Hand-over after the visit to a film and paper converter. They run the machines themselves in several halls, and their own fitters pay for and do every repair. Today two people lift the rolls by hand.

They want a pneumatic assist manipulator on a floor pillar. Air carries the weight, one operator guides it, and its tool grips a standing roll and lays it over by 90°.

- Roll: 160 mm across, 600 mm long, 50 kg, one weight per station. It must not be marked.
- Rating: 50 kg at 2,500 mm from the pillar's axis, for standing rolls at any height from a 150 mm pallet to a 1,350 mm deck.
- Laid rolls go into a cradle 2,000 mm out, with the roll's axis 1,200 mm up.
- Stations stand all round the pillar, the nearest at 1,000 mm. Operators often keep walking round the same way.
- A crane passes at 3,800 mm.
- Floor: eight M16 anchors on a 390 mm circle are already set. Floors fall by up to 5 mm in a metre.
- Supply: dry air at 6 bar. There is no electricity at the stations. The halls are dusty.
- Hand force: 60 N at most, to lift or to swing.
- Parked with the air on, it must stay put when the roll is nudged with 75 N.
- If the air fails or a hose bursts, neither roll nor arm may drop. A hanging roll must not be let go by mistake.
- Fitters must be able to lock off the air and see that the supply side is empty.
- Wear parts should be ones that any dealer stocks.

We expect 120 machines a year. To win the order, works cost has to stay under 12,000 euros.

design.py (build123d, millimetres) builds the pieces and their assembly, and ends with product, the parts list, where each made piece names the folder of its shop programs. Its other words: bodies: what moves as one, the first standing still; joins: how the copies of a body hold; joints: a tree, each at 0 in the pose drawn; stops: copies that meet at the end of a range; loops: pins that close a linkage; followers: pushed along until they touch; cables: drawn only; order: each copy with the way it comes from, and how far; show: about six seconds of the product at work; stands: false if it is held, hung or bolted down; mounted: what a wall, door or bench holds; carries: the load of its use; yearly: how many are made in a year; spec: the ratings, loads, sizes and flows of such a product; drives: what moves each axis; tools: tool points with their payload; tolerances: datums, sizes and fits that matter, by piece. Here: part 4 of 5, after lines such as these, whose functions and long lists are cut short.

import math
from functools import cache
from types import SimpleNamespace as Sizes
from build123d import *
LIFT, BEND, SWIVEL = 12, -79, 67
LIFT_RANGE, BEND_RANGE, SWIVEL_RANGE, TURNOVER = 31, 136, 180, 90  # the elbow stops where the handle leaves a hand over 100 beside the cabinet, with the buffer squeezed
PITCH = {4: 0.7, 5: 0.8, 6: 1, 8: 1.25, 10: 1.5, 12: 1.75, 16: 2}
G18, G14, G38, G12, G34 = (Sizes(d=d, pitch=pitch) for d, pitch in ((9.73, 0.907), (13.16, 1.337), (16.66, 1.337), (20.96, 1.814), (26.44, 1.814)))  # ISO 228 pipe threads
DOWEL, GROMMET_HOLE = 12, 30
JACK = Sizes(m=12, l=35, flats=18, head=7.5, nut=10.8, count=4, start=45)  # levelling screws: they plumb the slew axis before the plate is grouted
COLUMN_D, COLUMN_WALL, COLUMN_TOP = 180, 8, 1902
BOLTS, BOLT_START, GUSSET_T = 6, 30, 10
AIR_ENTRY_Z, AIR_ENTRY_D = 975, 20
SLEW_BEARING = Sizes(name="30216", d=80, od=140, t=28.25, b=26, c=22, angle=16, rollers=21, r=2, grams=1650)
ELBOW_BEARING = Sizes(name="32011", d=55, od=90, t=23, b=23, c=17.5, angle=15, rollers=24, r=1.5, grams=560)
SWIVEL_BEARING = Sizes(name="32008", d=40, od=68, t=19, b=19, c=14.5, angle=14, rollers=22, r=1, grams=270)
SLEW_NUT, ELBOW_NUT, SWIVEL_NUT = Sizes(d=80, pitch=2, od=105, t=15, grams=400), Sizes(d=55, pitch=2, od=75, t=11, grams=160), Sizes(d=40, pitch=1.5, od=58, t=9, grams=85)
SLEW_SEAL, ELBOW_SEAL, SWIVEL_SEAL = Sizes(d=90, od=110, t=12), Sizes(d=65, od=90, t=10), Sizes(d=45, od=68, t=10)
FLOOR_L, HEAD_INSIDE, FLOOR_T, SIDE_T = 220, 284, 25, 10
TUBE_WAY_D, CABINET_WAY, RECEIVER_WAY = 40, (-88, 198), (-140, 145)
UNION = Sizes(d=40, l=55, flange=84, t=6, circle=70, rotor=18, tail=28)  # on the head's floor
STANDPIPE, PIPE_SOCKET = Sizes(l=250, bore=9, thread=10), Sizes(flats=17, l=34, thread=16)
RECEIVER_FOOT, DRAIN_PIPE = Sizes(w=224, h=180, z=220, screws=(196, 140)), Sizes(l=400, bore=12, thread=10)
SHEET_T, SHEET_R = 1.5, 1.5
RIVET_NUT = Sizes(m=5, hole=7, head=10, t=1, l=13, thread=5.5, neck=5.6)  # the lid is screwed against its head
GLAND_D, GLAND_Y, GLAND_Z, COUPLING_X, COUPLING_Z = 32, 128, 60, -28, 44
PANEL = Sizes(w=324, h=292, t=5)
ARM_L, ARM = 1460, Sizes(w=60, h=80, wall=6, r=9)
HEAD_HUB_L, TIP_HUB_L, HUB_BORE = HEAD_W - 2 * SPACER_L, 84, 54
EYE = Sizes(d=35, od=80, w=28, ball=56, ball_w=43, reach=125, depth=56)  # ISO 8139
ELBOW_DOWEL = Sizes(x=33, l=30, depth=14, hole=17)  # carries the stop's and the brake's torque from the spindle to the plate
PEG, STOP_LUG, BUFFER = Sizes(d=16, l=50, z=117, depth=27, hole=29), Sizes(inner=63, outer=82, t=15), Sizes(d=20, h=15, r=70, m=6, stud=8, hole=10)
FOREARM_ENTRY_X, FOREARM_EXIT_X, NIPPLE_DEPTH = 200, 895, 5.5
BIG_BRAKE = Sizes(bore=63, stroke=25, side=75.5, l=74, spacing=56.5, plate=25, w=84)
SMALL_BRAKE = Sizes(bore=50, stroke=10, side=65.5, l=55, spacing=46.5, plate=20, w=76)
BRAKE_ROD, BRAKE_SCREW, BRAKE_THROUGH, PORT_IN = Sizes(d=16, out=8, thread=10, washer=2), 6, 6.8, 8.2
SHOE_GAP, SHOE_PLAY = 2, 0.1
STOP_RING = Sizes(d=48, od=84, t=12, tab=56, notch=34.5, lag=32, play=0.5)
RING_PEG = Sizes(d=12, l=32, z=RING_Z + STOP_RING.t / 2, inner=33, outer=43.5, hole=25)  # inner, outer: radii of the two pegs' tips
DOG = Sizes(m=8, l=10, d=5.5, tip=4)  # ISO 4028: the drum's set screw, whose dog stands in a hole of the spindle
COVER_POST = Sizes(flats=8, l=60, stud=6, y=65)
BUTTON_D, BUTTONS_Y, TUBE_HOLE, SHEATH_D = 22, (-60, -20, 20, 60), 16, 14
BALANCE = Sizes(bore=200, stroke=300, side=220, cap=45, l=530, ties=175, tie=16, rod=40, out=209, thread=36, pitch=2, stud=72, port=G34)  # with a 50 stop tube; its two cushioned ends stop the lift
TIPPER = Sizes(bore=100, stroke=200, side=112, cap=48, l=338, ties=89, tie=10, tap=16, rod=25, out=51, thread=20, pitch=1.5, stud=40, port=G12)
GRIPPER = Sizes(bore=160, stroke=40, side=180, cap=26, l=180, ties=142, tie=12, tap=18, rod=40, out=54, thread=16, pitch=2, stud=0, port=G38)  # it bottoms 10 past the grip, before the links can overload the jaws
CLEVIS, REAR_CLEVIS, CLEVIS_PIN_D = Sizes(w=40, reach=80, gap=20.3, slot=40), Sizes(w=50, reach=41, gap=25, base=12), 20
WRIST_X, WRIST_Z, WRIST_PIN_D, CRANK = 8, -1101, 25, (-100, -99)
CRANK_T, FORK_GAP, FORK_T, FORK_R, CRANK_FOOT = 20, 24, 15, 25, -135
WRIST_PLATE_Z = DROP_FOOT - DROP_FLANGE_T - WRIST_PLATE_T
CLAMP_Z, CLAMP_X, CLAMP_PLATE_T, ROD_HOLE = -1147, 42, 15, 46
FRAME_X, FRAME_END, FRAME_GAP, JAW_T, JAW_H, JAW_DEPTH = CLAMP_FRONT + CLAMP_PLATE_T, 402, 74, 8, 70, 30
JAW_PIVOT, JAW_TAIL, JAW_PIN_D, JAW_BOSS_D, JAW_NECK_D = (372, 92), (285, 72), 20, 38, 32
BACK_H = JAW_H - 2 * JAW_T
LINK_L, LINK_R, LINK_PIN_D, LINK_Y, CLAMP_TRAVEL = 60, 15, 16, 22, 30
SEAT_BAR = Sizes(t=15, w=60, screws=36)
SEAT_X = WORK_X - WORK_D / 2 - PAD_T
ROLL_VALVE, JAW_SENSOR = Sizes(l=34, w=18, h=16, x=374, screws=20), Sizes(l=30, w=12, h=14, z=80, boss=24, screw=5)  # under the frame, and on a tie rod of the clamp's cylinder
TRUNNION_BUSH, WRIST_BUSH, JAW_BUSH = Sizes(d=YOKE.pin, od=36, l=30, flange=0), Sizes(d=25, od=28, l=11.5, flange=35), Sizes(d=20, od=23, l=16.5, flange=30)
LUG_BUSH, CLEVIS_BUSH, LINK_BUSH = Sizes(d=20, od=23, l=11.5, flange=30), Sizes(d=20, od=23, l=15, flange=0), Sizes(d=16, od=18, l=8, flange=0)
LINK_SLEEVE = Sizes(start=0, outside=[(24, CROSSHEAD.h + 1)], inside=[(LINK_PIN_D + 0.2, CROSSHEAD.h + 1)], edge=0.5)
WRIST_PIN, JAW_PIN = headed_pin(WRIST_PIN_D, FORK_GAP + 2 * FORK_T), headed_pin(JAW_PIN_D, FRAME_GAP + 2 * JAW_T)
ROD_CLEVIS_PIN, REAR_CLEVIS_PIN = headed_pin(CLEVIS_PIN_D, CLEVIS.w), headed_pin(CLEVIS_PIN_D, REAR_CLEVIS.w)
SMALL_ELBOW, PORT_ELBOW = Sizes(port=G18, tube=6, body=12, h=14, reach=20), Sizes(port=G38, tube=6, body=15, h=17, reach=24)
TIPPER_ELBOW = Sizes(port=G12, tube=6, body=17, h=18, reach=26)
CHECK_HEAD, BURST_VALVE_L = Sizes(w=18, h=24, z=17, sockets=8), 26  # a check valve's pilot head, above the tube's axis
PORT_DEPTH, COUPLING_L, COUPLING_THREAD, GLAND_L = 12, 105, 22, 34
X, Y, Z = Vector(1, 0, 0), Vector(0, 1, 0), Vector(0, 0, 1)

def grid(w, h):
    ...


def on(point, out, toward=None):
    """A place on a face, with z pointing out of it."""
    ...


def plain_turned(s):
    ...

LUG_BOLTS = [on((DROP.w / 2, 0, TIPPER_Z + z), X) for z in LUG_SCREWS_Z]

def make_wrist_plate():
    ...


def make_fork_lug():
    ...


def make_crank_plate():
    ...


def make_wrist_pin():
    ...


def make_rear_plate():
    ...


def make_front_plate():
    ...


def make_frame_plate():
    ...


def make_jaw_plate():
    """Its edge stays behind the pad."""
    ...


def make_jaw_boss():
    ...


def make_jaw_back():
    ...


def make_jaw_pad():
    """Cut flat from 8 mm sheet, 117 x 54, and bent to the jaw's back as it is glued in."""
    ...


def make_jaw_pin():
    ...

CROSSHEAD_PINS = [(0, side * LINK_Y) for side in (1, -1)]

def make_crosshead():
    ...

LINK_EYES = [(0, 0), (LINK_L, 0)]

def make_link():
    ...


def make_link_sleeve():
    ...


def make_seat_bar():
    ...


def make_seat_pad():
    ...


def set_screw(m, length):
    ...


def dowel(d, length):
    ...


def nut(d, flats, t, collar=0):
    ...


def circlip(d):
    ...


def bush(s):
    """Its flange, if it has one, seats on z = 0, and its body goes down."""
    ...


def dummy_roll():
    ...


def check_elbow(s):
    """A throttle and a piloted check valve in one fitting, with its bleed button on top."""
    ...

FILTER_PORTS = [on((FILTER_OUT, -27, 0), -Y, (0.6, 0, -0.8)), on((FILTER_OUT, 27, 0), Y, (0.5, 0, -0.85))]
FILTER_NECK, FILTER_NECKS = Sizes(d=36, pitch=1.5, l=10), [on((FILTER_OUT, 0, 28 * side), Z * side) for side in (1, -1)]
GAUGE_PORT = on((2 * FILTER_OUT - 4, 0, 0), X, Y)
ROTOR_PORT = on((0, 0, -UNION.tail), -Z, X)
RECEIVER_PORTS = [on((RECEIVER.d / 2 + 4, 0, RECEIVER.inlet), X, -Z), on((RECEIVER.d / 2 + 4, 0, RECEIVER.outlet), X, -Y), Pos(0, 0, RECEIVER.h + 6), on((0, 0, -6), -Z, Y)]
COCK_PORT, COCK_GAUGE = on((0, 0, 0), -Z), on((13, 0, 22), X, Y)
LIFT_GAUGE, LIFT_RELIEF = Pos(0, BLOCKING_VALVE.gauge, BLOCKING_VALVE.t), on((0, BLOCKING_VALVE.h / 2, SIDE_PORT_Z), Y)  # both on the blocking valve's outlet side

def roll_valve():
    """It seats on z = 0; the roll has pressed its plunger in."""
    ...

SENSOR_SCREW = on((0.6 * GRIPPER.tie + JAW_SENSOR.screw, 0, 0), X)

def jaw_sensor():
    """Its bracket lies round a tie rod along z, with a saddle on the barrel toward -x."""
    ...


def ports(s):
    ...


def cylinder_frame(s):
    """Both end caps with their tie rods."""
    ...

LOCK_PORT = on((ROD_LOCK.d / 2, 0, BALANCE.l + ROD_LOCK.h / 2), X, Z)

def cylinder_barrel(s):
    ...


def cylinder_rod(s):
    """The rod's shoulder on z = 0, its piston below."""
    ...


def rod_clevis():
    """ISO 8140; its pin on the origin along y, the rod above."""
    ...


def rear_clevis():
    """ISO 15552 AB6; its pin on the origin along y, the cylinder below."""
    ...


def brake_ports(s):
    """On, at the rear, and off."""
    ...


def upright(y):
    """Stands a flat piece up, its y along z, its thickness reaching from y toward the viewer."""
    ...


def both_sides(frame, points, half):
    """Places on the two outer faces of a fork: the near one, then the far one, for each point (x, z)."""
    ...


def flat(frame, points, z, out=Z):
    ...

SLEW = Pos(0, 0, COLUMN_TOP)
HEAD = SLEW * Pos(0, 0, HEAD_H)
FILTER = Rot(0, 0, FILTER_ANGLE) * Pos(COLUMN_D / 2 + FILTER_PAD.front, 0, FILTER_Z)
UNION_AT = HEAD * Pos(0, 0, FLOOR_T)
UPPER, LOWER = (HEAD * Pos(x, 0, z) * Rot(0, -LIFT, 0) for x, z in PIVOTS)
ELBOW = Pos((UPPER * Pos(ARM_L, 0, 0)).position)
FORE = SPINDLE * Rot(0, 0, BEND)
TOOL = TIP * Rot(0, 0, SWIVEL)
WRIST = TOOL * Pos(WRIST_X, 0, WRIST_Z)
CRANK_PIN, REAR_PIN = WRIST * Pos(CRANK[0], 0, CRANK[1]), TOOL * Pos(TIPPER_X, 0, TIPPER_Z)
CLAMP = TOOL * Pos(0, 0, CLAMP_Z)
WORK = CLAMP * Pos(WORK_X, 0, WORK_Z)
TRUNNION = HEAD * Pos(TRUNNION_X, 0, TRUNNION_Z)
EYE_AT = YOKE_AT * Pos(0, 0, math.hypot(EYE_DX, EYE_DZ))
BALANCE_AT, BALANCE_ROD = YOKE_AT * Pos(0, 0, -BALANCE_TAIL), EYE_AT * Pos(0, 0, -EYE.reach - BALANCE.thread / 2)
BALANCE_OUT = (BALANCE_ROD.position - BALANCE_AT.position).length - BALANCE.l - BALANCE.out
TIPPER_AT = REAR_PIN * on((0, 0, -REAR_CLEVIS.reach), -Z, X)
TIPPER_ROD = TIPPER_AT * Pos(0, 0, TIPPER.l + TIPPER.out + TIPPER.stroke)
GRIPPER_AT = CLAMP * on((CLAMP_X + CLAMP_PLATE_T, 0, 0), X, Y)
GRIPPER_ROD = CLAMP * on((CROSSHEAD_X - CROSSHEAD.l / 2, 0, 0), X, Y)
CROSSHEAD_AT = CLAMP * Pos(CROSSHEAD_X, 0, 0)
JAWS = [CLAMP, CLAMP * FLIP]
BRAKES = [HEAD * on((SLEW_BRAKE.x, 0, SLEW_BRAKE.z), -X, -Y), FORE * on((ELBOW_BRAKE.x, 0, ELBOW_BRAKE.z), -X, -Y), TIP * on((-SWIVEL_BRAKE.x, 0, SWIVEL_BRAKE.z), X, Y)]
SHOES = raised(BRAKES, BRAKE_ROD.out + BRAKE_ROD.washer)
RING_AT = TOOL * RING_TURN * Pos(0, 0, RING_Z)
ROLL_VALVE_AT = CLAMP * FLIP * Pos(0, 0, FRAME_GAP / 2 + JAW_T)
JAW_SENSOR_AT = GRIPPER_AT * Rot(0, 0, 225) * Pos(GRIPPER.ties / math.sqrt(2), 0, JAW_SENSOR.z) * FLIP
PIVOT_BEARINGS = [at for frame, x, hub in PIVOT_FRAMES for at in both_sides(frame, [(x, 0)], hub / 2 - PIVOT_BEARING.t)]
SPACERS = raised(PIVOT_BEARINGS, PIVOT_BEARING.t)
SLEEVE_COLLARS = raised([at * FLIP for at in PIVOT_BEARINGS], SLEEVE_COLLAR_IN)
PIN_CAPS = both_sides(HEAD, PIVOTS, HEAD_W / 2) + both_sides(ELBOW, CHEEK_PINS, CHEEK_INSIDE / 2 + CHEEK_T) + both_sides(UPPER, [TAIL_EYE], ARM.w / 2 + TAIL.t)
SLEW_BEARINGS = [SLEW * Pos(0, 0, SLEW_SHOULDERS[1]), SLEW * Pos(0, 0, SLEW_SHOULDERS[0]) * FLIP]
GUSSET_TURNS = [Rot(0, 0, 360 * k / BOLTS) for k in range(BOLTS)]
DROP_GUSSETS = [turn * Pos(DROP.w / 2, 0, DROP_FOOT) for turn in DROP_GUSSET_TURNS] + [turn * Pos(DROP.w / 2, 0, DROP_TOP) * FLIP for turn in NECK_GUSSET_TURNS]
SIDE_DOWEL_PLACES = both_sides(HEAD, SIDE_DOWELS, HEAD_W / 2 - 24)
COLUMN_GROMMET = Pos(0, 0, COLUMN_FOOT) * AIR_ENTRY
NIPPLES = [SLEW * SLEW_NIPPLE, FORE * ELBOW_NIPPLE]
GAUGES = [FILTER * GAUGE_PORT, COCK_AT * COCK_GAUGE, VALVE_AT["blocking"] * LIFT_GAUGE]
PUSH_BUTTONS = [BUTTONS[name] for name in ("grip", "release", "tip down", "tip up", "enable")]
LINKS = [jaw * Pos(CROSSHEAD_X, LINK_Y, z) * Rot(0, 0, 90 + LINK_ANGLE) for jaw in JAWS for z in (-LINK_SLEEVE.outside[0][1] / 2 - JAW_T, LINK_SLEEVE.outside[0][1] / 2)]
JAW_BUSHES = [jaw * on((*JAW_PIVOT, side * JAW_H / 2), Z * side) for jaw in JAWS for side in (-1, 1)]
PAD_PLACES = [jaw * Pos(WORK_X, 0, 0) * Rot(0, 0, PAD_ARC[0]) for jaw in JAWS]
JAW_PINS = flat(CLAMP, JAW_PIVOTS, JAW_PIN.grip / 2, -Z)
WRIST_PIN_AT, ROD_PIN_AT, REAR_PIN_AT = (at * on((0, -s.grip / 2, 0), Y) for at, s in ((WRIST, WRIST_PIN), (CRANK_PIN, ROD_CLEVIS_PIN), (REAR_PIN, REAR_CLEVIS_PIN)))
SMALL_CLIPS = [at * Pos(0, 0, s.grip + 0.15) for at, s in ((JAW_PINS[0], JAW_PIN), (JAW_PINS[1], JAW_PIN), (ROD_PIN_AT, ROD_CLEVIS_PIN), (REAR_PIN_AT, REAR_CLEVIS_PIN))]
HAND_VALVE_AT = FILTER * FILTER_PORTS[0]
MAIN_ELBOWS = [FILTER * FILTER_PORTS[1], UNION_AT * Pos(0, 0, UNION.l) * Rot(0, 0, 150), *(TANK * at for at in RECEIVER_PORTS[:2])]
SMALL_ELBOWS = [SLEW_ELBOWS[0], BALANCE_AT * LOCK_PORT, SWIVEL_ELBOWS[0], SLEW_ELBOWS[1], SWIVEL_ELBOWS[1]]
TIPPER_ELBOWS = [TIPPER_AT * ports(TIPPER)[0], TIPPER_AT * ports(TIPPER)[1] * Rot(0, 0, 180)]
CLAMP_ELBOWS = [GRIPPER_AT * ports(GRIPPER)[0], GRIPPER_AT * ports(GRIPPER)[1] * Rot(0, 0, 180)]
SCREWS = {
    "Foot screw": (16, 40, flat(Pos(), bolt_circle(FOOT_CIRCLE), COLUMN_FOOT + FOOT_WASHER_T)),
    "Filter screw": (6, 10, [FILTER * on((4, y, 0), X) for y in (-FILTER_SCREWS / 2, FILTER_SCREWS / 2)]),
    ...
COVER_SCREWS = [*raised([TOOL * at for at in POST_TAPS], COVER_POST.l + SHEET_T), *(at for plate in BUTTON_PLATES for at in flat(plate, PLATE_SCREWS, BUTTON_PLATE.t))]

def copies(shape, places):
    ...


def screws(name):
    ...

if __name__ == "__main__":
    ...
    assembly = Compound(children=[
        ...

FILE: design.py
        TIPPER_AT * cylinder_barrel(TIPPER),  # Turnover cylinder barrel-1
        TIPPER_ROD * cylinder_rod(TIPPER),  # Turnover cylinder rod-1
        TIPPER_ROD * nut(TIPPER.thread, 30, TIPPER.thread / 2),  # Clevis nut-1
        CRANK_PIN * rod_clevis(),  # Rod clevis-1
        REAR_PIN * rear_clevis(),  # Rear clevis-1
        *screws("Clevis screw"),  # Clevis screw
        ROD_PIN_AT * plain_turned(ROD_CLEVIS_PIN),  # Rod clevis pin-1
        REAR_PIN_AT * plain_turned(REAR_CLEVIS_PIN),  # Rear clevis pin-1
        *copies(check_elbow(TIPPER_ELBOW), TIPPER_ELBOWS),  # Turnover throttle
        *copies(check_elbow(PORT_ELBOW), CLAMP_ELBOWS),  # Clamp throttle
        TOOL * Pos(0, 0, WRIST_PLATE_Z) * make_wrist_plate(),  # Wrist plate-1
        *copies(make_fork_lug(), [WRIST * upright(y) for y in (-FORK_GAP / 2, FORK_GAP / 2 + FORK_T)]),  # Fork lug
        *screws("Wrist screw"),  # Wrist screw
        WRIST * upright(CRANK_T / 2) * make_crank_plate(),  # Crank plate-1
        *copies(bush(WRIST_BUSH), both_sides(WRIST, [(0, 0)], CRANK_T / 2)),  # Wrist bush
        WRIST_PIN_AT * make_wrist_pin(),  # Wrist pin-1
        WRIST_PIN_AT * Pos(0, 0, WRIST_PIN.grip + 0.15) * circlip(WRIST_PIN_D),  # Wrist circlip-1
        GRIPPER_AT * Pos(0, 0, -CLAMP_PLATE_T) * make_rear_plate(),  # Rear plate-1
        GRIPPER_AT * cylinder_frame(GRIPPER),  # Clamp cylinder caps-1
        GRIPPER_AT * cylinder_barrel(GRIPPER),  # Clamp cylinder barrel-1
        GRIPPER_ROD * cylinder_rod(GRIPPER),  # Clamp cylinder rod-1
        JAW_SENSOR_AT * jaw_sensor(),  # Jaw sensor-1
        JAW_SENSOR_AT * SENSOR_SCREW * set_screw(4, JAW_SENSOR.screw),  # Sensor screw-1
        GRIPPER_AT * Pos(0, 0, GRIPPER.l) * make_front_plate(),  # Front plate-1
        *screws("Clamp screw"),  # Clamp screw
        *copies(make_frame_plate(), [CLAMP * Pos(0, 0, z) for z in (-FRAME_GAP / 2 - JAW_T, FRAME_GAP / 2)]),  # Frame plate
        CROSSHEAD_AT * make_crosshead(),  # Crosshead-1
        *screws("Crosshead bolt"),  # Crosshead bolt
        *copies(dowel(LINK_PIN_D, JAW_H), flat(CROSSHEAD_AT, CROSSHEAD_PINS, -JAW_H / 2)),  # Crosshead pin
        *copies(make_link(), LINKS),  # Link
        *copies(bush(LINK_BUSH), [link * Pos(x, y, JAW_T) for link in LINKS for x, y in LINK_EYES]),  # Link bush
        *copies(make_link_sleeve(), [jaw * Pos(*JAW_TAIL, -LINK_SLEEVE.outside[0][1] / 2) for jaw in JAWS]),  # Link sleeve
        *copies(dowel(LINK_PIN_D, JAW_H), [jaw * Pos(*JAW_TAIL, -JAW_H / 2) for jaw in JAWS]),  # Tail dowel
        *copies(make_jaw_plate(), [jaw * Pos(0, 0, z) for jaw in JAWS for z in (-JAW_H / 2, BACK_H / 2)]),  # Jaw plate
        *copies(make_jaw_boss(), [jaw * Pos(*JAW_PIVOT, -JAW_H / 2) for jaw in JAWS]),  # Jaw boss
        *copies(make_jaw_back(), PAD_PLACES),  # Jaw back
        *copies(make_jaw_pad(), PAD_PLACES),  # Jaw pad
        *copies(bush(JAW_BUSH), JAW_BUSHES),  # Jaw bush
        *copies(make_jaw_pin(), JAW_PINS),  # Jaw pin
        *copies(circlip(JAW_PIN_D), SMALL_CLIPS),  # Circlip
        CLAMP * Pos(SEAT_X - SEAT_BAR.t / 2, 0, 0) * make_seat_bar(),  # Seat bar-1
        CLAMP * on((SEAT_X, 0, 0), X, Y) * make_seat_pad(),  # Seat pad-1
        *screws("Seat screw"),  # Seat screw
        ROLL_VALVE_AT * roll_valve(),  # Roll valve-1
        *screws("Roll valve screw"),  # Roll valve screw
        WORK * dummy_roll(),  # Dummy roll-1
    ])


# Pieces

YELLOW, BLACK, ZINC = "#e9a81e paint", "blackened steel", "zinc steel"
S235, S355, C45, CRMO = "mild steel S235", "structural steel S355", "steel C45", "alloy steel 42CrMo4"
MADE = [
    (S235, YELLOW, "Base plate, Foot flange, Column tube, Top flange, Foot gusset, Top gusset, Filter pad, Head floor, Cabinet side, Receiver side, Carrier, Slew bracket, Bracket rib, "
                   "Stop lug, Elbow bracket, Swivel bracket, Swivel flange, Drop tube, Tool flange, Drop gusset, Left bow, Right bow, Handle pad, Handle stub, Button box, Box end, Button plate, Shoe guide"),
    (S355, YELLOW, "Slew housing, Slew spindle, Head flange, Upper arm, Lower arm, Head hub, Tip hub, Tail plate, Cheek, Elbow plate, Forearm tube, Elbow hub, Swivel hub"),
    (C45, YELLOW, "Tie bar, Pin cap"),
    (CRMO, YELLOW, "Swivel spindle"),
    ("steel DC01", YELLOW, "Cabinet, Cabinet lid"),
    ("steel DC01", "white paint", "Valve cover"),
    (S235, ZINC, "Valve panel, Seat bar, Head sleeve, Tip sleeve, Torque plate"),
    (S355, ZINC, "Stop ring, Cylinder lug, Wrist plate, Fork lug, Crank plate, Rear plate, Front plate, Frame plate, Link, Jaw plate, Jaw boss, Jaw back"),
    (C45, ZINC, "Slew drum, Spacer ring, Eye spacer, Crosshead, Link sleeve"),
    (CRMO, ZINC, "Elbow spindle"),
    (C45, BLACK, "Swivel drum"),
    (CRMO, "ground steel", "Head pin, Tip pin, Tail pin, Wrist pin, Jaw pin"),
    ("aluminium 6061-T6", "anodised aluminium", "Trunnion plate, Slew shoe, Elbow shoe, Swivel shoe"),
    ("rubber NBR", "black rubber", "Jaw pad, Seat pad"),
    ("acetal (POM)", "white plastic", "Sleeve collar"),
]
PIECES = {name: {"folder": name.lower().replace(" ", "_"), "material": material, "finish": finish} for material, finish, names in MADE for name in names.split(", ")}


def thread(male, d, pitch, place, depth):
    return {"male": male, "d": d, "pitch": pitch, "from": list(place.position), "to": list((place * Pos(0, 0, -depth)).position)}


def port(g, place, depth=PORT_DEPTH):
    return thread(False, g.d, g.pitch, place, depth)


def stud(g, depth):
    return thread(True, g.d, g.pitch, Pos(), depth)


def bore_thread(d, pitch, t):
    return thread(False, d, pitch, Pos(0, 0, t), t)


def pipe_threads(g, s, other):
    return thread(True, g.d, g.pitch, on((0, 0, 0), -Z), s.thread), thread(True, g.d, g.pitch, Pos(0, 0, s.l), other)


def unit(sold_as, material, finish, grams, *threads):
    return {"bought": sold_as, "material": material, "finish": finish, "grams": grams, **({"threads": list(threads)} if threads else {})}


def cylinder_unit(name, sold_as, s, caps, grams, *threads):
    taps = [] if s is BALANCE else [thread(False, s.tie, PITCH[s.tie], on((x, y, z), Z if z else -Z), s.tap) for x, y in grid(s.ties, s.ties) for z in (0, s.l)]
    end = thread(True, s.thread, s.pitch, Pos(0, 0, s.stud), s.stud) if s.stud else thread(False, s.thread, s.pitch, Pos(), 30)
    return {f"{name} caps": unit(sold_as, "aluminium", caps, grams[0], *taps, *(port(s.port, at) for at in ports(s)), *threads),
            f"{name} barrel": unit(sold_as, "aluminium", "anodised aluminium", grams[1]),
            f"{name} rod": unit(sold_as, "chromed steel C45", "chrome", grams[2], end)}


def bearing_unit(name, s, n, seal):
    sold_as = f"taper roller bearing {s.name}, {s.d} x {s.od} x {s.t}"
    return {f"{name} bearing outer ring": unit(sold_as, "bearing steel 100Cr6", "ground steel", s.grams // 3),
            f"{name} bearing inner ring": unit(sold_as, "bearing steel 100Cr6", "ground steel", 2 * s.grams // 3),
            f"{name} nut": unit(f"self-locking bearing lock nut M{n.d}x{n.pitch}", "steel", BLACK, n.grams, bore_thread(n.d, n.pitch, n.t)),
            f"{name} seal": unit(f"rotary shaft seal {seal.d} x {seal.od} x {seal.t}, type A, nbr", "rubber NBR", "black rubber", seal.d * 2 // 3)}


def brake_unit(name, s, finish, grams):
    sold_as = f"compact air cylinder {s.bore} x {s.stroke}, double-acting, inside thread M{BRAKE_ROD.thread}"
    return {f"{name} body": unit(sold_as, "aluminium", finish, grams[0], *(port(G18, at, 7.5) for at in brake_ports(s))),
            f"{name} rod": unit(sold_as, "stainless steel", "stainless steel", grams[1], thread(False, BRAKE_ROD.thread, PITCH[BRAKE_ROD.thread], Pos(0, 0, BRAKE_ROD.out), 16))}


def dowel_unit(d, length):
    return unit(f"hardened dowel pin ISO 8734 {d} x {length}, m6", "hardened steel", "ground steel", round(0.00615 * d * d * length))


def grommet_unit(hole, wall, grams):
    return unit(f"flanged rubber grommet for a {hole} mm hole, {wall:g} mm wall", "rubber NBR", "black rubber", grams)


def bush_unit(s, grams):
    return unit(f"{'flanged' if s.flange else 'wrapped'} composite bush {s.d} x {s.od} x {s.l}", "mild steel strip with sintered bronze and PTFE lining", "tin-plated steel", grams)


BALANCE_SOLD = "ISO 15552 low-friction air cylinder 200 x 300, cushioned, with 50 mm stop tube, MT4 trunnion and spring-set rod lock, 18090 N pull at 6 bar"
FILTER_SOLD, GAUGE_SOLD = "air filter-regulator G3/8, 5 micron, 0.5 to 8.5 bar", "back-entry pressure gauge 50, 0 to 10 bar, G1/8"
UNION_SOLD, EYE_SOLD = "rotary air union G3/8, flanged, rotor G1/4, 10 bar", "rod eye ISO 8139 M36x2 with spherical plain bearing, bore 35"
PIVOT_SOLD = "sealed double-row ball bearing 3206-2RS, 30 x 62 x 23.8"
GRIPPER_SOLD = "tie-rod air cylinder 160 x 40, inside thread M16, with magnetic piston and pneumatic 3/2 position sensor, 11310 N pull at 6 bar"
BUTTON_THREAD = thread(True, BUTTON_D, 1, Pos(), 6)
PIECES |= {name: {"bought": f"ISO4762 M{m}x{length}", "finish": BLACK} for name, (m, length, _) in SCREWS.items()}
PIECES |= {name: {"bought": size} for name, size in {
    "Handle nut": "ISO7040 M8", "Clevis nut": "ISO4035 M20x1.5", "Lid screw": "ISO7380 M5x16", "Cover screw": "ISO7380 M5x10",
    "Jack screw": f"ISO4017 M{JACK.m}x{JACK.l}", "Jack nut": f"ISO4032 M{JACK.m}", "Sensor screw": f"ISO4026 M4x{JAW_SENSOR.screw}", "Foot washer": "ISO7089 M16", "Shoe washer": "ISO7089 M10"}.items()}
PIECES |= {
    **cylinder_unit("Balance cylinder", BALANCE_SOLD, BALANCE, "#3a3d42 paint", (14000, 3800, 9500), port(G18, LOCK_PORT)),
    "Balance cylinder trunnion": unit(BALANCE_SOLD, "cast steel", ZINC, 9800),
    **cylinder_unit("Turnover cylinder", "ISO 15552 air cylinder 100 x 200, cushioned, 4712 N at 6 bar", TIPPER, "black paint", (2700, 1350, 1750)),
    **cylinder_unit("Clamp cylinder", GRIPPER_SOLD, GRIPPER, "#45484d paint", (4900, 900, 3200)),
    "Jaw sensor": unit(GRIPPER_SOLD, "aluminium", "black paint", 25, thread(False, 4, PITCH[4], SENSOR_SCREW, JAW_SENSOR.screw)),
    **brake_unit("Big brake", BIG_BRAKE, "aluminium", (807, 98)),
    **brake_unit("Small brake", SMALL_BRAKE, "#2c2e31 paint", (490, 75)),
    **bearing_unit("Slew", SLEW_BEARING, SLEW_NUT, SLEW_SEAL),
    **bearing_unit("Elbow", ELBOW_BEARING, ELBOW_NUT, ELBOW_SEAL),
    **bearing_unit("Swivel", SWIVEL_BEARING, SWIVEL_NUT, SWIVEL_SEAL),
    "Elbow cap": unit("sealing end cap 90 x 10, nbr on a steel core", "rubber NBR", "black rubber", 55),
    "Swivel cap": unit("sealing end cap 68 x 8, nbr on a steel core", "rubber NBR", "black rubber", 32),
    "Pivot bearing outer ring": unit(PIVOT_SOLD, "bearing steel 100Cr6", "ground steel", 190),
    "Pivot bearing inner ring": unit(PIVOT_SOLD, "bearing steel 100Cr6", "ground steel", 100),
    "Trunnion bush": bush_unit(TRUNNION_BUSH, 48), "Wrist bush": bush_unit(WRIST_BUSH, 15), "Jaw bush": bush_unit(JAW_BUSH, 16),
    "Lug bush": bush_unit(LUG_BUSH, 12), "Clevis bush": bush_unit(CLEVIS_BUSH, 11.4), "Link bush": bush_unit(LINK_BUSH, 3),
    "Side dowel": dowel_unit(DOWEL, 24), "Trunnion dowel": dowel_unit(DOWEL, 36), "Stop peg": dowel_unit(PEG.d, PEG.l), "Ring peg": dowel_unit(RING_PEG.d, RING_PEG.l),
    "Crosshead pin": dowel_unit(LINK_PIN_D, JAW_H), "Tail dowel": dowel_unit(LINK_PIN_D, JAW_H), "Elbow dowel": dowel_unit(DOWEL, ELBOW_DOWEL.l),
    "Drum set screw": unit("set screw with dog point ISO 4028 M8x10", "steel", BLACK, 2.4, thread(True, DOG.m, PITCH[DOG.m], Pos(), DOG.l - DOG.tip)),
    "Stop buffer": unit("polyurethane stop buffer 20 x 15, 90 Shore A, stud M6", "polyurethane rubber", "black rubber", 11, thread(True, BUFFER.m, PITCH[BUFFER.m], Pos(), BUFFER.stud)),
    "Ring buffer": unit("polyurethane hollow spring 26 x 11.6 x 14, 95 Shore A", "polyurethane rubber", "black rubber", 7),
    **{f"{name} lining": unit("moulded friction block 44 x 22 for a 34 degree groove, friction 0.45", "friction composite", "#3b3833 plastic", 28) for name in ("Slew", "Elbow", "Swivel")},
    "Circlip": unit("shaft circlip DIN 471 20 x 1.2, groove 19 x 1.3", "spring steel", "blackened spring steel", 1.3),
    "Wrist circlip": unit("shaft circlip DIN 471 25 x 1.2, groove 23.9 x 1.3", "spring steel", "blackened spring steel", 1.9),
    "Grease nipple": unit("grease nipple M6, DIN 71412 A, straight", ZINC, ZINC, 3.1, thread(True, 6, 1, Pos(), NIPPLE_DEPTH)),
    "Eye nut": unit("thin hexagon nut M36x2", "steel", ZINC, 220, bore_thread(BALANCE.thread, BALANCE.pitch, BALANCE.thread / 2)),
    "Rod eye": unit(EYE_SOLD, "steel", ZINC, 1600, thread(False, BALANCE.thread, BALANCE.pitch, on((0, 0, -EYE.reach), -Z), EYE.depth)),
    "Rod eye ball": unit(EYE_SOLD, "bearing steel 100Cr6", "ground steel", 250),
    "Rod clevis": unit("rod clevis ISO 8140 M20x1.5", "steel", "black paint", 560, thread(False, TIPPER.thread, TIPPER.pitch, Pos(0, 0, CLEVIS.reach), 34)),
    "Rear clevis": unit("rear clevis ISO 15552 AB6, bore 100", "cast steel", "black paint", 1500),
    "Rod clevis pin": unit("clevis pin 20 x 45 with circlip groove", "hardened steel", ZINC, 130),
    "Rear clevis pin": unit("clevis pin 20 x 55 with circlip groove", "hardened steel", ZINC, 155),
    "Filter body": unit(FILTER_SOLD, "aluminium", "#9a9da1 paint", 330, *(port(G38, at) for at in FILTER_PORTS), port(G18, GAUGE_PORT, 10), *(port(FILTER_NECK, at) for at in FILTER_NECKS)),
    "Filter knob": unit(FILTER_SOLD, "POM", "black plastic", 90, stud(FILTER_NECK, FILTER_NECK.l)),
    "Filter bowl": unit(FILTER_SOLD, "PC", "#d8d6cf plastic", 70, stud(FILTER_NECK, FILTER_NECK.l)),
    "Gauge case": unit(GAUGE_SOLD, "steel", "chrome", 70, stud(G18, 8)),
    "Gauge dial": unit(GAUGE_SOLD, "aluminium", "white paint", 4),
    "Hand valve": unit("lockable 3/2 ball valve G3/8, vents its outlet when shut, with elbow and 10 mm push-in inlet", "brass", "nickel", 260, stud(G38, 0.7 * PORT_DEPTH)),
    "Supply plug": unit("air coupler plug, 10 mm tube", "brass", "nickel", 45),
    "Union housing": unit(UNION_SOLD, "aluminium", "aluminium", 250, port(G38, Pos(0, 0, UNION.l))),
    "Union rotor": unit(UNION_SOLD, "stainless steel", "stainless steel", 80, port(G14, ROTOR_PORT)),
    "Standpipe": unit("pipe nipple G1/4 x 250", "steel", ZINC, 140, *pipe_threads(G14, STANDPIPE, PIPE_SOCKET.thread)),
    "Pipe socket": unit("straight push-in fitting, inside thread G1/4, 10 mm tube, 17 across flats", "brass", "nickel", 40, port(G14, Pos(), PIPE_SOCKET.thread + 1)),
    "Receiver": unit("air receiver 7 litres, 10 bar, with foot and inlet check valve", "steel", YELLOW, 6500, *(port(G38, at, 14) for at in RECEIVER_PORTS)),
    "Balance regulator": unit("precision air regulator 0.1 to 4 bar, push-in ports", "aluminium", "#8d9196 paint", 320),
    "Load valve": unit("air-piloted 3/2 valve, push-in ports", "aluminium", "aluminium", 130),
    "Brake valve": unit("air-piloted 5/2 valve, spring return, switches at 3 bar, on a base with inlet check valve and push-in ports", "aluminium", "aluminium", 210),
    "Shuttle valve": unit("air shuttle valve, push-in ports", "aluminium", "aluminium", 70),
    "Relay valve": unit("air-piloted precision relay regulator, 1/2 inch, relieving through a throttled silencer", "aluminium", "#8d9196 paint", 900),
    "Blocking valve": unit("air-piloted blocking valve 2/2, normally shut, 1/2 inch, on a base with gauge ports and a 6 mm side port", "aluminium", "aluminium", 520, port(G18, LIFT_GAUGE, 10), port(G38, LIFT_RELIEF)),
    "Overload valve": unit("air safety relief valve G3/8, 3.2 bar, sealed setting, with lifting ring", "brass", "brass", 80, stud(G38, 9)),
    "Burst valve": unit("air fuse (hose burst valve) G3/4, shuts tight at 20 normal litres a second", "aluminium", "aluminium", 70, stud(G34, 9), port(G34, Pos(0, 0, BURST_VALVE_L))),
    "Charge valve": unit("adjustable air pressure sequence valve 3/2, normally shut, push-in ports", "aluminium", "aluminium", 120),
    "Delay valve": unit("pneumatic on-delay valve 3/2, 0.5 to 5 s, vents at once, push-in ports", "aluminium", "aluminium", 120),
    "Sensing valve": unit("adjustable air pressure sequence valve 3/2, normally open, push-in ports, 6 mm pilot port in its side", "aluminium", "aluminium", 120),
    "Sensing pipe": unit("precision steel tube 6 x 1, 52 long", "steel", ZINC, 6.4),
    "Distributor": unit("air distributor block, six push-in ports", "aluminium", "#2b62b0 paint", 200),
    "Valve island": unit("two-station air valve manifold: two air-piloted 5/3 valves, spring-centred to exhaust, and a regulator block, push-in ports", "aluminium", "aluminium", 260),
    "Or valve": unit("pneumatic OR element, 4 mm push-in ports, one input with a through port", "PBT", "black plastic", 15),
    "And valve": unit("pneumatic AND element, 4 mm push-in ports", "PBT", "black plastic", 15),
    "Roll valve": unit("plunger air valve 3/2, normally shut, 5 mm overtravel, 4 mm push-in ports", "aluminium", "aluminium", 30),
    "Cover post": unit("hexagon spacer M5 x 60, male and female", "steel", ZINC, 24, thread(True, 5, PITCH[5], Pos(), COVER_POST.stud), thread(False, 5, PITCH[5], Pos(0, 0, COVER_POST.l), 11)),
    "Rivet nut": unit("blind rivet nut M5, flat head, sheet 0.5-3, steel", ZINC, ZINC, 2, thread(False, RIVET_NUT.m, PITCH[RIVET_NUT.m], Pos(0, 0, RIVET_NUT.t + RIVET_NUT.thread - RIVET_NUT.l), RIVET_NUT.thread)),
    "Button valve": unit("guarded push-button air valve 3/2, normally shut, twin inlet, M22x1", "POM", "white plastic", 30, BUTTON_THREAD),
    "Brake button": unit("guarded latching push-button air valve 3/2, normally open, M22x1", "POM", "white plastic", 30, BUTTON_THREAD),
    "Load selector": unit("two-position rotary selector with two 3/2 air valves, M22x1", "POM", "white plastic", 40, BUTTON_THREAD),
    "Stop button": unit("latching mushroom emergency stop air valve 3/2, normally open, twin outlet, M22x1", "POM", "#c8322a plastic", 40, BUTTON_THREAD),
    "Main elbow": unit("one-piece air elbow, G3/8 to 10 mm push-in", "PBT", "black plastic", 34, stud(G38, 0.7 * PORT_DEPTH)),
    "Turnover throttle": unit("piloted check valve with meter-out throttle and bleed button, elbow G1/2, 6 mm tube, swivelling, 10 bar", "brass", "nickel", 110, stud(G12, 0.7 * PORT_DEPTH)),
    "Clamp throttle": unit("piloted check valve with meter-out throttle and bleed button, elbow G3/8, 6 mm tube, swivelling, 10 bar", "brass", "nickel", 80, stud(G38, 0.7 * PORT_DEPTH)),
    "Small elbow": unit("one-piece air elbow, G1/8 to 6 mm push-in", "PBT", "black plastic", 11, stud(G18, 6)),
    "Branch tee": unit("push-in branch tee G1/8, 6 mm tube, swivelling, 10 bar", "PBT", "black plastic", 14, stud(G18, 6)),
    "Hose elbow": unit("hose elbow G3/4, swivelling", "steel", ZINC, 260, stud(G34, 0.7 * PORT_DEPTH)),
    "Hose coupling": unit("bulkhead coupling G3/4, 16 mm push-in to hose", "steel", ZINC, 340, stud(G34, COUPLING_THREAD)),
    "Coupling nut": unit("bulkhead nut G3/4", "steel", ZINC, 18, bore_thread(G34.d, G34.pitch, 6)),
    "Conduit gland": unit("conduit gland M32 x 1.5, nylon", "PA6", "#e6e6e0 plastic", 30, thread(True, GLAND_D, 1.5, Pos(), 10)),
    "Gland nut": unit("gland lock nut M32 x 1.5, nylon", "PA6", "#e6e6e0 plastic", 5, bore_thread(GLAND_D, 1.5, 6)),
    "Grommet": grommet_unit(GROMMET_HOLE, ARM.wall, 5), "Column grommet": grommet_unit(AIR_ENTRY_D, COLUMN_WALL, 3),
    "Head grommet": grommet_unit(TUBE_WAY_D, SIDE_T, 8), "Panel grommet": grommet_unit(TUBE_WAY_D, PANEL.t + SHEET_T, 7),
    "Dummy roll": {**unit("steel test roll 160 x 600", "steel", YELLOW, 12900), "prop": True},
    "Shoe sleeve": unit("hardened steel distance sleeve 10.2 x 13 x 6", "hardened steel", BLACK, 2.4),
    "Handle sleeve": unit("steel distance sleeve 8.4 x 14 x 56", "steel", ZINC, 42),
    "Lug sleeve": unit("steel distance sleeve 10.5 x 16 x 56", "steel", ZINC, 49),
    "Safety valve": unit("air safety relief valve G3/8, 7 bar", "brass", "brass", 80, stud(G38, 9)),
    "Drain pipe": unit("pipe nipple G3/8 x 400", "steel", ZINC, 330, *pipe_threads(G38, DRAIN_PIPE, DRAIN_PIPE.thread)),
    "Drain cock": unit("lockable ball valve G3/8 with gauge port", "brass", "brass", 240, port(G38, COCK_PORT), port(G18, COCK_GAUGE, 9)),

    "Breather": unit("flat air silencer and breather G3/4", "brass", "nickel", 50, stud(G34, 9)),
    "Cabinet spacer": unit("spacer sleeve 8.4 x 16 x 20", "steel", ZINC, 23),
}


# Names of copies

def some(name, *numbers):
    return [f"{name}-{k}" for k in numbers]


def many(name, count=None):
    return some(name, *range(1, (count or len(SCREWS[name][2])) + 1))


def ones(names):
    """All copies of the screws, and the first of each other piece."""
    return [copy for name in names.split(", ") for copy in (many(name) if name in SCREWS else some(name, 1))]


BODIES = {
    "column": ones("Base plate"),
    "head": [*ones("Slew spindle, Slew nut, Union housing, Union screw, Head flange, Head floor, Floor screw, Cabinet side, Receiver side, Side screw, Carrier screw, Trunnion screw, Receiver, Safety valve, Receiver screw, "
                   "Drain pipe, Drain cock, Overload valve, Charge valve, Delay valve, Panel grommet, Sensing valve, Sensing pipe, Cabinet, Valve panel, Cabinet screw, Load valve, Brake valve, Shuttle valve, Relay valve, Blocking valve, Distributor, Valve screw, Conduit gland, Gland nut, Hose coupling, "
                   "Coupling nut, Cabinet lid, Slew bracket, Bracket rib, Bracket screw, Big brake body, Small elbow"),
             *many("Slew bearing inner ring", 2), *many("Tie bar", 3), *many("Head grommet", 2), *many("Side dowel", len(SIDE_DOWEL_PLACES)), *many("Carrier", 2), *many("Trunnion plate", 2), *many("Trunnion bush", 2),
             *many("Trunnion dowel", 2), *some("Main elbow", 2, 3, 4), *many("Cabinet spacer", 4), *many("Balance regulator", 2), *many("Rivet nut", 4), *many("Lid screw", 4),
             *many("Big brake screw", 4), *many("Pivot bearing inner ring", 4), *many("Spacer ring", 4), *many("Head pin", 2), *many("Head sleeve", 2), *many("Pin cap", 4), *many("Cap screw", 4),
             *many("Sleeve collar", 4), *some("Gauge case", 2, 3), *some("Gauge dial", 2, 3), "Small elbow-4"],
    "union rotor": ones("Union rotor, Standpipe, Pipe socket"),
    "upper arm": [*ones("Upper arm, Head hub, Tip hub, Tail pin, Rod eye ball"), *many("Tail plate", 2), *some("Pivot bearing outer ring", 1, 2, 5, 6),
                  *many("Eye spacer", 2), *some("Pin cap", 9, 10), *some("Cap screw", 9, 10)],
    "lower arm": [*ones("Lower arm, Grommet"), "Head hub-2", "Tip hub-2", "Conduit gland-2", *some("Pivot bearing outer ring", 3, 4, 7, 8)],
    "balance barrel": [*ones("Balance cylinder caps, Balance cylinder barrel, Balance cylinder trunnion, Burst valve, Hose elbow, Breather"), "Small elbow-2"],
    "balance piston": ones("Balance cylinder rod, Eye nut, Rod eye"),
    "elbow carrier": [*ones("Elbow plate, Elbow spindle, Elbow screw, Elbow dowel, Elbow nut, Stop peg"), *many("Cheek", 2), *many("Tip pin", 2), *many("Tip sleeve", 2), *many("Elbow bearing inner ring", 2),
                      *(copy for name in ("Pivot bearing inner ring", "Sleeve collar", "Spacer ring", "Pin cap", "Cap screw") for copy in some(name, 5, 6, 7, 8))],
    "forearm": [*ones("Forearm tube, Elbow hub, Swivel hub, Stop lug, Elbow bracket, Swivel bracket, Elbow seal, Elbow cap, Swivel seal, Swivel cap, Small brake body, Small brake screw, Ring buffer"),
                *many("Elbow bearing outer ring", 2), *many("Swivel bearing outer ring", 2), "Grease nipple-2", *some("Grommet", 2, 3), "Big brake body-2",
                *some("Big brake screw", 5, 6, 7, 8), *some("Small elbow", 3, 5), "Ring peg-2", *many("Branch tee", 2), *many("Stop buffer", 2), *many("Shoe guide", 2)],
    "stop ring": ones("Stop ring"),
    "drop tube": [*ones("Swivel spindle, Swivel nut, Swivel drum, Drum set screw, Swivel screw, Swivel flange, Drop tube, Tool flange, Valve island, Island screw, Valve cover, Left bow, Right bow, "
                        "Handle bolt, Cylinder lug, Lug bolt, Ring peg, Wrist plate, Wrist screw, Wrist pin, Wrist circlip, Or valve, And valve, Brake button, Load selector, Stop button"),
                  *many("Swivel bearing inner ring", 2), *many("Drop gusset", len(DROP_GUSSETS)), *many("Cover screw", len(COVER_SCREWS)), *many("Cover post", 2), *many("Button plate", 2),
                  *many("Handle pad", 2), *many("Handle stub", 2), *many("Button box", 2),
                  *many("Box end", 4), *many("Button valve", len(PUSH_BUTTONS)), *many("Handle nut", 2), *many("Handle sleeve", 2), *many("Lug sleeve", len(LUG_BOLTS)), *many("Lug bush", 2), *many("Fork lug", 2)],
    "turnover barrel": [*ones("Turnover cylinder caps, Turnover cylinder barrel, Rear clevis, Clevis screw, Rear clevis pin"), "Circlip-4", *many("Turnover throttle", 2)],
    "turnover piston": [*ones("Turnover cylinder rod, Clevis nut, Rod clevis, Rod clevis pin"), "Circlip-3"],
    "clamp": [*ones("Crank plate, Rear plate, Clamp cylinder caps, Clamp cylinder barrel, Front plate, Clamp screw, Seat bar, Seat pad, Seat screw, Jaw sensor, Sensor screw, Roll valve, Roll valve screw, Dummy roll"),
              "Clevis bush-1", *many("Wrist bush", 2), *many("Frame plate", 2), *many("Jaw pin", 2), *many("Circlip", 2), *many("Clamp throttle", 2)],
    "crosshead": [*ones("Clamp cylinder rod, Crosshead, Crosshead bolt"), *many("Crosshead pin", 2)],
    **{f"{side} jaw": [*some("Jaw plate", 2 * k - 1, 2 * k), *some("Jaw bush", 2 * k - 1, 2 * k), *(f"{name}-{k}" for name in ("Jaw boss", "Jaw back", "Jaw pad", "Tail dowel", "Link sleeve"))]
       for k, side in ((1, "left"), (2, "right"))},
    **{f"link {k}": [f"Link-{k}", *some("Link bush", 2 * k - 1, 2 * k)] for k in (1, 2, 3, 4)},
    **{f"{name.lower()} shoe": [rod, f"{name} shoe-1", f"{name} lining-1", f"Shoe washer-{k}", f"Shoe sleeve-{k}", f"Shoe screw-{k}"]
       for k, name, rod in ((1, "Slew", "Big brake rod-1"), (2, "Elbow", "Big brake rod-2"), (3, "Swivel", "Small brake rod-1"))},
}


def join(how, pieces, *hosts):
    return [[piece, host, how] for piece in pieces for host in hosts]


# All welds are MAG: fillets, and bevelled butt welds where a tube or plate is flush with its neighbour
JOINS = [
    *join("weld", ones("Foot flange, Top flange, Filter pad"), "Column tube-1"),
    *join("weld", many("Foot gusset", BOLTS), "Column tube-1", "Foot flange-1"),
    *join("weld", many("Top gusset", BOLTS), "Column tube-1", "Top flange-1"),
    *join("weld", ["Head flange-1"], "Slew spindle-1"),
    *join("weld", ["Bracket rib-1"], "Slew bracket-1"),
    *join("weld", ["Head hub-1", "Tip hub-1"], "Upper arm-1"),
    *join("weld", ["Head hub-2", "Tip hub-2"], "Lower arm-1"),
    *join("weld", many("Tail plate", 2), "Head hub-1", "Upper arm-1"),
    *join("weld", many("Cheek", 2), "Elbow plate-1"),
    *join("weld", ones("Elbow hub, Swivel hub, Elbow bracket, Swivel bracket"), "Forearm tube-1"),
    *join("weld", ["Stop lug-1", *many("Shoe guide", 2)], "Elbow bracket-1"),  # the guides on a gauge of the window's width
    *join("weld", ones("Swivel flange, Tool flange"), "Drop tube-1"),
    *join("weld", many("Drop gusset", 3), "Drop tube-1", "Tool flange-1"),
    *join("weld", some("Drop gusset", 4, 5, 6, 7), "Drop tube-1", "Swivel flange-1"),
    *join("weld", some("Box end", 1, 2), "Button box-1"),
    *join("weld", some("Box end", 3, 4), "Button box-2"),
    *join("weld", ["Handle stub-1"], "Box end-1"),
    *join("weld", ["Handle stub-2"], "Box end-2"),
    *join("weld", ["Handle stub-1", "Box end-3", "Handle pad-1"], "Right bow-1"),
    *join("weld", ["Handle stub-2", "Box end-4", "Handle pad-2"], "Left bow-1"),
    *join("weld", many("Fork lug", 2), "Wrist plate-1"),
    *join("weld", ["Crank plate-1"], "Rear plate-1"),
    *join("weld", many("Frame plate", 2), "Front plate-1"),
    *join("weld", some("Jaw plate", 1, 2), "Jaw boss-1", "Jaw back-1"),
    *join("weld", some("Jaw plate", 3, 4), "Jaw boss-2", "Jaw back-2"),
    *join("press", many("Slew bearing outer ring", 2), "Slew housing-1"),
    *join("press", many("Slew bearing inner ring", 2), "Slew spindle-1"),
    *join("press", ["Slew seal-1"], "Slew drum-1"),
    *join("press", [*many("Elbow bearing outer ring", 2), "Elbow seal-1", "Elbow cap-1"], "Elbow hub-1"),
    *join("press", [*many("Elbow bearing inner ring", 2), "Stop peg-1", "Elbow dowel-1"], "Elbow spindle-1"),
    *join("press", [*many("Swivel bearing outer ring", 2), "Swivel seal-1", "Swivel cap-1"], "Swivel hub-1"),
    *join("press", [*many("Swivel bearing inner ring", 2), "Ring peg-1"], "Swivel spindle-1"),
    *join("press", ["Ring peg-2"], "Swivel bracket-1"),
    *join("press", ["Ring buffer-1"], "Ring peg-2"),
    *(pair for k, tube in enumerate(("Head sleeve-1", "Head sleeve-2", "Tip sleeve-1", "Tip sleeve-2")) for pair in join("press", some("Sleeve collar", 2 * k + 1, 2 * k + 2), tube)),
    *(pair for k, hub in enumerate(("Head hub-1", "Head hub-2", "Tip hub-1", "Tip hub-2")) for pair in join("press", some("Pivot bearing outer ring", 2 * k + 1, 2 * k + 2), hub)),
    *join("press", [*many("Side dowel", len(SIDE_DOWEL_PLACES))[::2], "Head grommet-1"], "Cabinet side-1"),
    *join("press", [*many("Side dowel", len(SIDE_DOWEL_PLACES))[1::2], "Head grommet-2"], "Receiver side-1"),
    *join("press", ["Panel grommet-1"], "Valve panel-1"),
    *join("press", ["Sensing pipe-1"], "Blocking valve-1", "Sensing valve-1"),
    *(pair for k in (1, 2) for pair in join("press", [f"Trunnion bush-{k}", f"Trunnion dowel-{k}"], f"Trunnion plate-{k}")),
    *([f"Gauge dial-{k}", f"Gauge case-{k}", "press"] for k in (1, 2, 3)),
    *join("crimp", many("Rivet nut", 4), "Cabinet-1"),
    *join("press", ["Column grommet-1"], "Column tube-1"),
    *join("press", ["Grommet-1"], "Lower arm-1"),
    *join("press", some("Grommet", 2, 3), "Forearm tube-1"),
    *join("press", many("Lug bush", 2), "Cylinder lug-1"),
    *join("press", ["Clevis bush-1", *many("Wrist bush", 2)], "Crank plate-1"),
    *join("press", many("Crosshead pin", 2), "Crosshead-1"),
    *(pair for k in (1, 2, 3, 4) for pair in join("press", some("Link bush", 2 * k - 1, 2 * k), f"Link-{k}")),
    *(pair for k in (1, 2) for pair in join("press", some("Jaw bush", 2 * k - 1, 2 * k), f"Jaw boss-{k}") + join("press", [f"Tail dowel-{k}"], *some("Jaw plate", 2 * k - 1, 2 * k))),
    *(pair for k in (1, 2) for pair in join("glue", [f"Jaw pad-{k}"], f"Jaw back-{k}")),
    *(pair for name in ("Slew", "Elbow", "Swivel") for pair in join("glue", [f"{name} lining-1"], f"{name} shoe-1")),
    *join("glue", ["Seat pad-1"], "Seat bar-1"),
]


# Joints

def spot(frame, *point):
    return list((frame * Pos(*point)).position) if point else list(frame.position)


def way(frame, direction=Z):
    return list((frame * Pos(direction)).position - frame.position)


def joint(name, kind, carrier, moves, frame, axis, limits=None, **more):
    return {"name": name, "type": kind, "on": carrier, "moves": moves, "at": spot(frame), "axis": way(frame, axis), **({"range": limits} if limits else {}), **more}


def loop(a, b, frame, axis):
    return {"between": [a, b], "at": spot(frame), "axis": way(frame, axis)}


# Slew, elbow and swivel swing by hand; their brakes go on with the brake button, the stop button and a loss of air
JOINTS = [
    joint("slew", "hinge", "column", "head", HEAD, Z, holds_by="hand"),
    joint("union", "hinge", "head", "union rotor", UNION_AT, Z),  # the torque plate holds the rotor still while the head turns round it
    joint("lift", "hinge", "head", "upper arm", UPPER, -Y, [-LIFT_RANGE - LIFT, LIFT_RANGE - LIFT]),
    joint("lower pivot", "hinge", "head", "lower arm", LOWER, -Y),
    joint("level", "hinge", "upper arm", "elbow carrier", ELBOW, Y),
    joint("trunnion", "hinge", "head", "balance barrel", TRUNNION, Y),
    joint("balance stroke", "slide", "balance barrel", "balance piston", BALANCE_ROD, Z, [-BALANCE_OUT, BALANCE.stroke - BALANCE_OUT]),
    joint("elbow", "hinge", "elbow carrier", "forearm", FORE, Z, [-BEND_RANGE - BEND, BEND_RANGE - BEND], holds_by="hand"),
    joint("swivel", "hinge", "forearm", "drop tube", TOOL, Z, [-SWIVEL_RANGE, SWIVEL_RANGE], holds_by="hand"),
    joint("ring lag", "hinge", "drop tube", "stop ring", RING_AT, Z, [-STOP_RING.lag, STOP_RING.lag]),
    joint("turnover", "hinge", "drop tube", "clamp", WRIST, Y, [0, TURNOVER]),
    joint("turnover pivot", "hinge", "drop tube", "turnover barrel", REAR_PIN, Y),
    joint("turnover stroke", "slide", "turnover barrel", "turnover piston", TIPPER_ROD, Z, [-TIPPER.stroke, 0]),
    joint("grip", "slide", "clamp", "crosshead", CROSSHEAD_AT, X, [0, CLAMP_TRAVEL]),  # 0 is on the roll; empty, the rod goes 10 further
    *(joint(f"{side} jaw pivot", "hinge", "clamp", f"{side} jaw", jaw * Pos(*JAW_PIVOT), Z) for side, jaw in zip(("left", "right"), JAWS)),
    *(joint(f"link pivot {k}", "hinge", "crosshead", f"link {k}", link, Z) for k, link in enumerate(LINKS, 1)),
    *(joint(f"{name} brake", "slide", carrier, f"{name} shoe", at, Z, [0, SHOE_GAP])  # the rest of each stroke takes up the lining's wear
      for name, carrier, at in zip(("slew", "elbow", "swivel"), ("head", "forearm", "forearm"), SHOES)),
]
LOOPS = [
    loop("lower arm", "elbow carrier", LOWER * Pos(ARM_L, 0, 0), Y),
    loop("balance piston", "upper arm", EYE_AT, Y),
    loop("turnover piston", "clamp", CRANK_PIN, Y),
    *(loop(f"link {k}", "left jaw" if k < 3 else "right jaw", link * Pos(LINK_L, 0, 0), Z) for k, link in enumerate(LINKS, 1)),
]
STOPS = [
    *({"joint": "elbow", "at": side * BEND_RANGE - BEND, "between": [f"Stop buffer-{k}", "Stop peg-1"]} for k, side in ((2, -1), (1, 1))),
    *({"joint": "swivel", "at": side * SWIVEL_RANGE, "between": ["Stop ring-1", "Ring peg-1"]} for side in (-1, 1)),  # the stop runs on through the ring's tab to the bracket's buffer
    *({"joint": "ring lag", "at": side * STOP_RING.lag, "between": ["Stop ring-1", "Ring peg-1"]} for side in (-1, 1)),
    {"joint": "slew brake", "at": SHOE_GAP, "between": ["Slew lining-1", "Slew drum-1"]},
    {"joint": "elbow brake", "at": SHOE_GAP, "between": ["Elbow lining-1", "Elbow spindle-1"]},
    {"joint": "swivel brake", "at": SHOE_GAP, "between": ["Swivel lining-1", "Swivel drum-1"]},
]
FOLLOWERS = [{"joint": "ring lag", "between": ["Stop ring-1", "Ring buffer-1"], "pushed": True}, {"joint": "union", "between": ["Pipe socket-1", "Torque plate-1"], "pushed": True}]
# Peak is the piston's force at 6 bar on the shortest lever; rated leaves a tenth for the seals' friction. Turnover: 4712 N on 0.1 m. Grip: 11310 N, 6.6 kN on each pad, less as its regulator is turned down.
# Lift: the overload valve holds it to 3.2 bar, 9650 N on 0.29 m with the arms level, which lifts 78 kg at most; the tip's bearings then carry 17 kN of their static 21.
DRIVES = [
    {"joint": "lift", "by": ["Balance cylinder barrel-1", "Balance cylinder rod-1"], "rated": 2520, "peak": 2800, "speed": 20, "brake": True},
    {"joint": "turnover", "by": ["Turnover cylinder barrel-1", "Turnover cylinder rod-1"], "rated": 420, "peak": 470, "speed": 30},
    {"joint": "grip", "by": ["Clamp cylinder barrel-1", "Clamp cylinder rod-1"], "rated": 10100, "peak": 11300, "speed": 30},
    {"joint": "slew brake", "by": ["Big brake body-1", "Big brake rod-1"], "rated": 1680, "peak": 1870, "speed": 20},
    {"joint": "elbow brake", "by": ["Big brake body-2", "Big brake rod-2"], "rated": 1680, "peak": 1870, "speed": 20},
    {"joint": "swivel brake", "by": ["Small brake body-1", "Small brake rod-1"], "rated": 1060, "peak": 1170, "speed": 20},
]


# Order of assembly

def put(names, frame=None, direction=Z, travel=100):
    names = [names] if isinstance(names, str) else names
    return {"put": names} if frame is None else {"put": names, "from": way(frame, direction), "travel": travel}


def each(name, places, numbers=None, travel=60, direction=Z):
    """Steps that bring the copies along their own axes, together where these agree."""
    steps = {}
    for k in numbers or range(1, len(places) + 1):
        step = put([], places[k - 1], direction, travel)
        steps.setdefault(tuple(round(v, 3) + 0 for v in step["from"]), step)["put"].append(f"{name}-{k}")
    return list(steps.values())


def screw_in(name, numbers=None):
    m, length, places = SCREWS[name]
    return each(name, places, numbers, length + 5)


def screw_in_under(name, axis):
    """Screws that come in from the side, under what stands over them."""
    m, length, places = SCREWS[name]
    return [{"put": [f"{name}-{k}"], "path": [[0, 0, length + 2], list(Vector(*list(at.position - axis.position)[:2]).normalized() * 600)]} for k, at in enumerate(places, 1)]


def group(name, *steps):
    return {"group": name, "steps": list(steps)}


def rings(name, k, frame, travel):
    return put([f"{name} outer ring-{k}", f"{name} inner ring-{k}"], frame, Z, travel)


def clip(name):
    return {"put": [name], "in_place": "opened"}


def sleeve_steps(name, near):
    """A distance tube with its two collars, which goes in from the near side."""
    return [group(name.lower(), put(name), *each("Sleeve collar", SLEEVE_COLLARS, (near, near + 1), 30, -Z)), put(f"@{name.lower()}", WORLD, -Y, HEAD_HUB_L)]


def arm_steps(k, name, frame, *extra):
    bearings = (2 * k - 1, 2 * k, 2 * k + 3, 2 * k + 4)
    return [put(f"{name}-1"), put(f"Head hub-{k}", frame, -X), put(f"Tip hub-{k}", frame, X), *extra,
            *(rings("Pivot bearing", n, PIVOT_BEARINGS[n - 1], 40) for n in bearings[1::2]), *sleeve_steps(f"Head sleeve-{k}", bearings[0]), *sleeve_steps(f"Tip sleeve-{k}", bearings[2]),
            *(rings("Pivot bearing", n, PIVOT_BEARINGS[n - 1], 40) for n in bearings[::2])]


def pin_steps(name, frame, travel, *caps):
    return [put(name, frame, -Y, travel), *each("Pin cap", PIN_CAPS, caps, 110), *screw_in("Cap screw", caps)]


def pivot_steps(name, travel, *ends):
    return [*each("Spacer ring", SPACERS, ends, 30), *pin_steps(name, WORLD, travel, *ends)]


def cups(name, places):
    return each(f"{name} bearing outer ring", places, None, 80)


def cone(name, k, direction, travel):
    return put(f"{name} bearing inner ring-{k}", WORLD, direction, travel)


def brake_steps(k, name, size, screws_from, fittings):
    n = k % 2 + 1
    return [group(f"{name} brake", put([f"{size} brake body-{n}", f"{size} brake rod-{n}"]), *fittings, put(f"Shoe washer-{k + 1}", SHOES[k]), put(f"{name} shoe-1", SHOES[k]),
                  put(f"Shoe sleeve-{k + 1}", SHOES[k]), *screw_in("Shoe screw", [k + 1]), put(f"{name} lining-1", SHOES[k])),
            put(f"@{name} brake", BRAKES[k], -Z, 120), *screw_in(f"{size} brake screw", range(screws_from, screws_from + 4))]


def gauge_steps(k):
    return put([f"Gauge case-{k}", f"Gauge dial-{k}"], GAUGES[k - 1], Z, 40)


def jaw_steps(k):
    a, b, jaw = 2 * k - 1, 2 * k, JAWS[k - 1]
    return group(f"jaw {k}", put(f"Jaw plate-{a}"), put([f"Jaw boss-{k}", f"Jaw back-{k}"], jaw), put(f"Jaw plate-{b}", jaw), *each("Jaw bush", JAW_BUSHES, (a, b)),
                 put(f"Jaw pad-{k}", jaw, -Y))


def link_steps(k):
    return [group(f"link {k}", put(f"Link-{k}"), put(some("Link bush", 2 * k - 1, 2 * k), LINKS[k - 1], Z, 20)), put(f"@link {k}", LINKS[k - 1], Z if k % 2 == 0 else -Z, 40)]


WORLD, NEAR, FAR = Pos(), (lambda n: range(1, n + 1, 2)), (lambda n: range(2, n + 1, 2))
# All bearings go in at the bench. A spindle gets its seal and its first cone, which is warmed to 100 C and so slides over the other seat; a housing gets its cups.
# The spindle then drops in, a split ring seats the seal, and a sleeve on the second cone's own ring pushes it on as far as the nut takes it.
ORDER = [
    put("Base plate-1"), put(many("Jack nut", JACK.count), WORLD, Z, 40), put(many("Jack screw", JACK.count), WORLD, Z, 60),
    group("column", put("Foot flange-1"), put("Column tube-1", WORLD), put("Top flange-1", WORLD), *each("Foot gusset", GUSSET_TURNS, None, 120, X), *each("Top gusset", GUSSET_TURNS, None, 120, X),
          put("Filter pad-1", FILTER, X), put("Column grommet-1", COLUMN_GROMMET), put("Torque plate-1", WORLD), *screw_in("Torque screw")),
    put("@column", WORLD), put(many("Foot washer", BOLTS), WORLD, Z, 40), *screw_in("Foot screw"),
    put(ones("Filter body, Filter knob, Filter bowl"), FILTER, X), *screw_in("Filter screw"), gauge_steps(1),
    put("Hand valve-1", HAND_VALVE_AT), *each("Main elbow", MAIN_ELBOWS, [1]), put("Supply plug-1", WORLD),
    group("slew drum", put("Slew drum-1"), put("Slew seal-1", WORLD)),
    group("slew spindle", put("Slew spindle-1"), put("Head flange-1", WORLD), put("Head floor-1", WORLD), *screw_in("Floor screw"), put("@slew drum", WORLD, -Z, 200), cone("Slew", 1, -Z, 150)),
    group("slew unit", put("Slew housing-1"), *cups("Slew", SLEW_BEARINGS), put("@slew spindle", WORLD, Z, 220), *each("Drum screw", SCREWS["Drum screw"][2], None, 150),
          cone("Slew", 2, -Z, 80), put("Slew nut-1", WORLD, -Z), *each("Grease nipple", NIPPLES, [1])),
    put("@slew unit", WORLD), *screw_in_under("Housing screw", SLEW),
    group("union", put(ones("Union housing, Union rotor")), put("Standpipe-1", WORLD, -Z, 40), put("Pipe socket-1", WORLD, -Z, 40)),
    put("@union", WORLD, Z, 320), *screw_in("Union screw"), *each("Main elbow", MAIN_ELBOWS, [2]),
    group("slew bracket", put("Slew bracket-1"), put("Bracket rib-1", WORLD, X)), put("@slew bracket", WORLD, X), *screw_in("Bracket screw"),
    *brake_steps(0, "Slew", "Big", 1, each("Small elbow", SMALL_ELBOWS, (1, 4), 25)),
    put("Receiver side-1", WORLD, Y), put(["Carrier-2", *many("Tie bar", 3)], WORLD, -Y, 400),
    *each("Side dowel", SIDE_DOWEL_PLACES, FAR(8)), *screw_in("Side screw", FAR(14)), *screw_in("Carrier screw", FAR(12)),
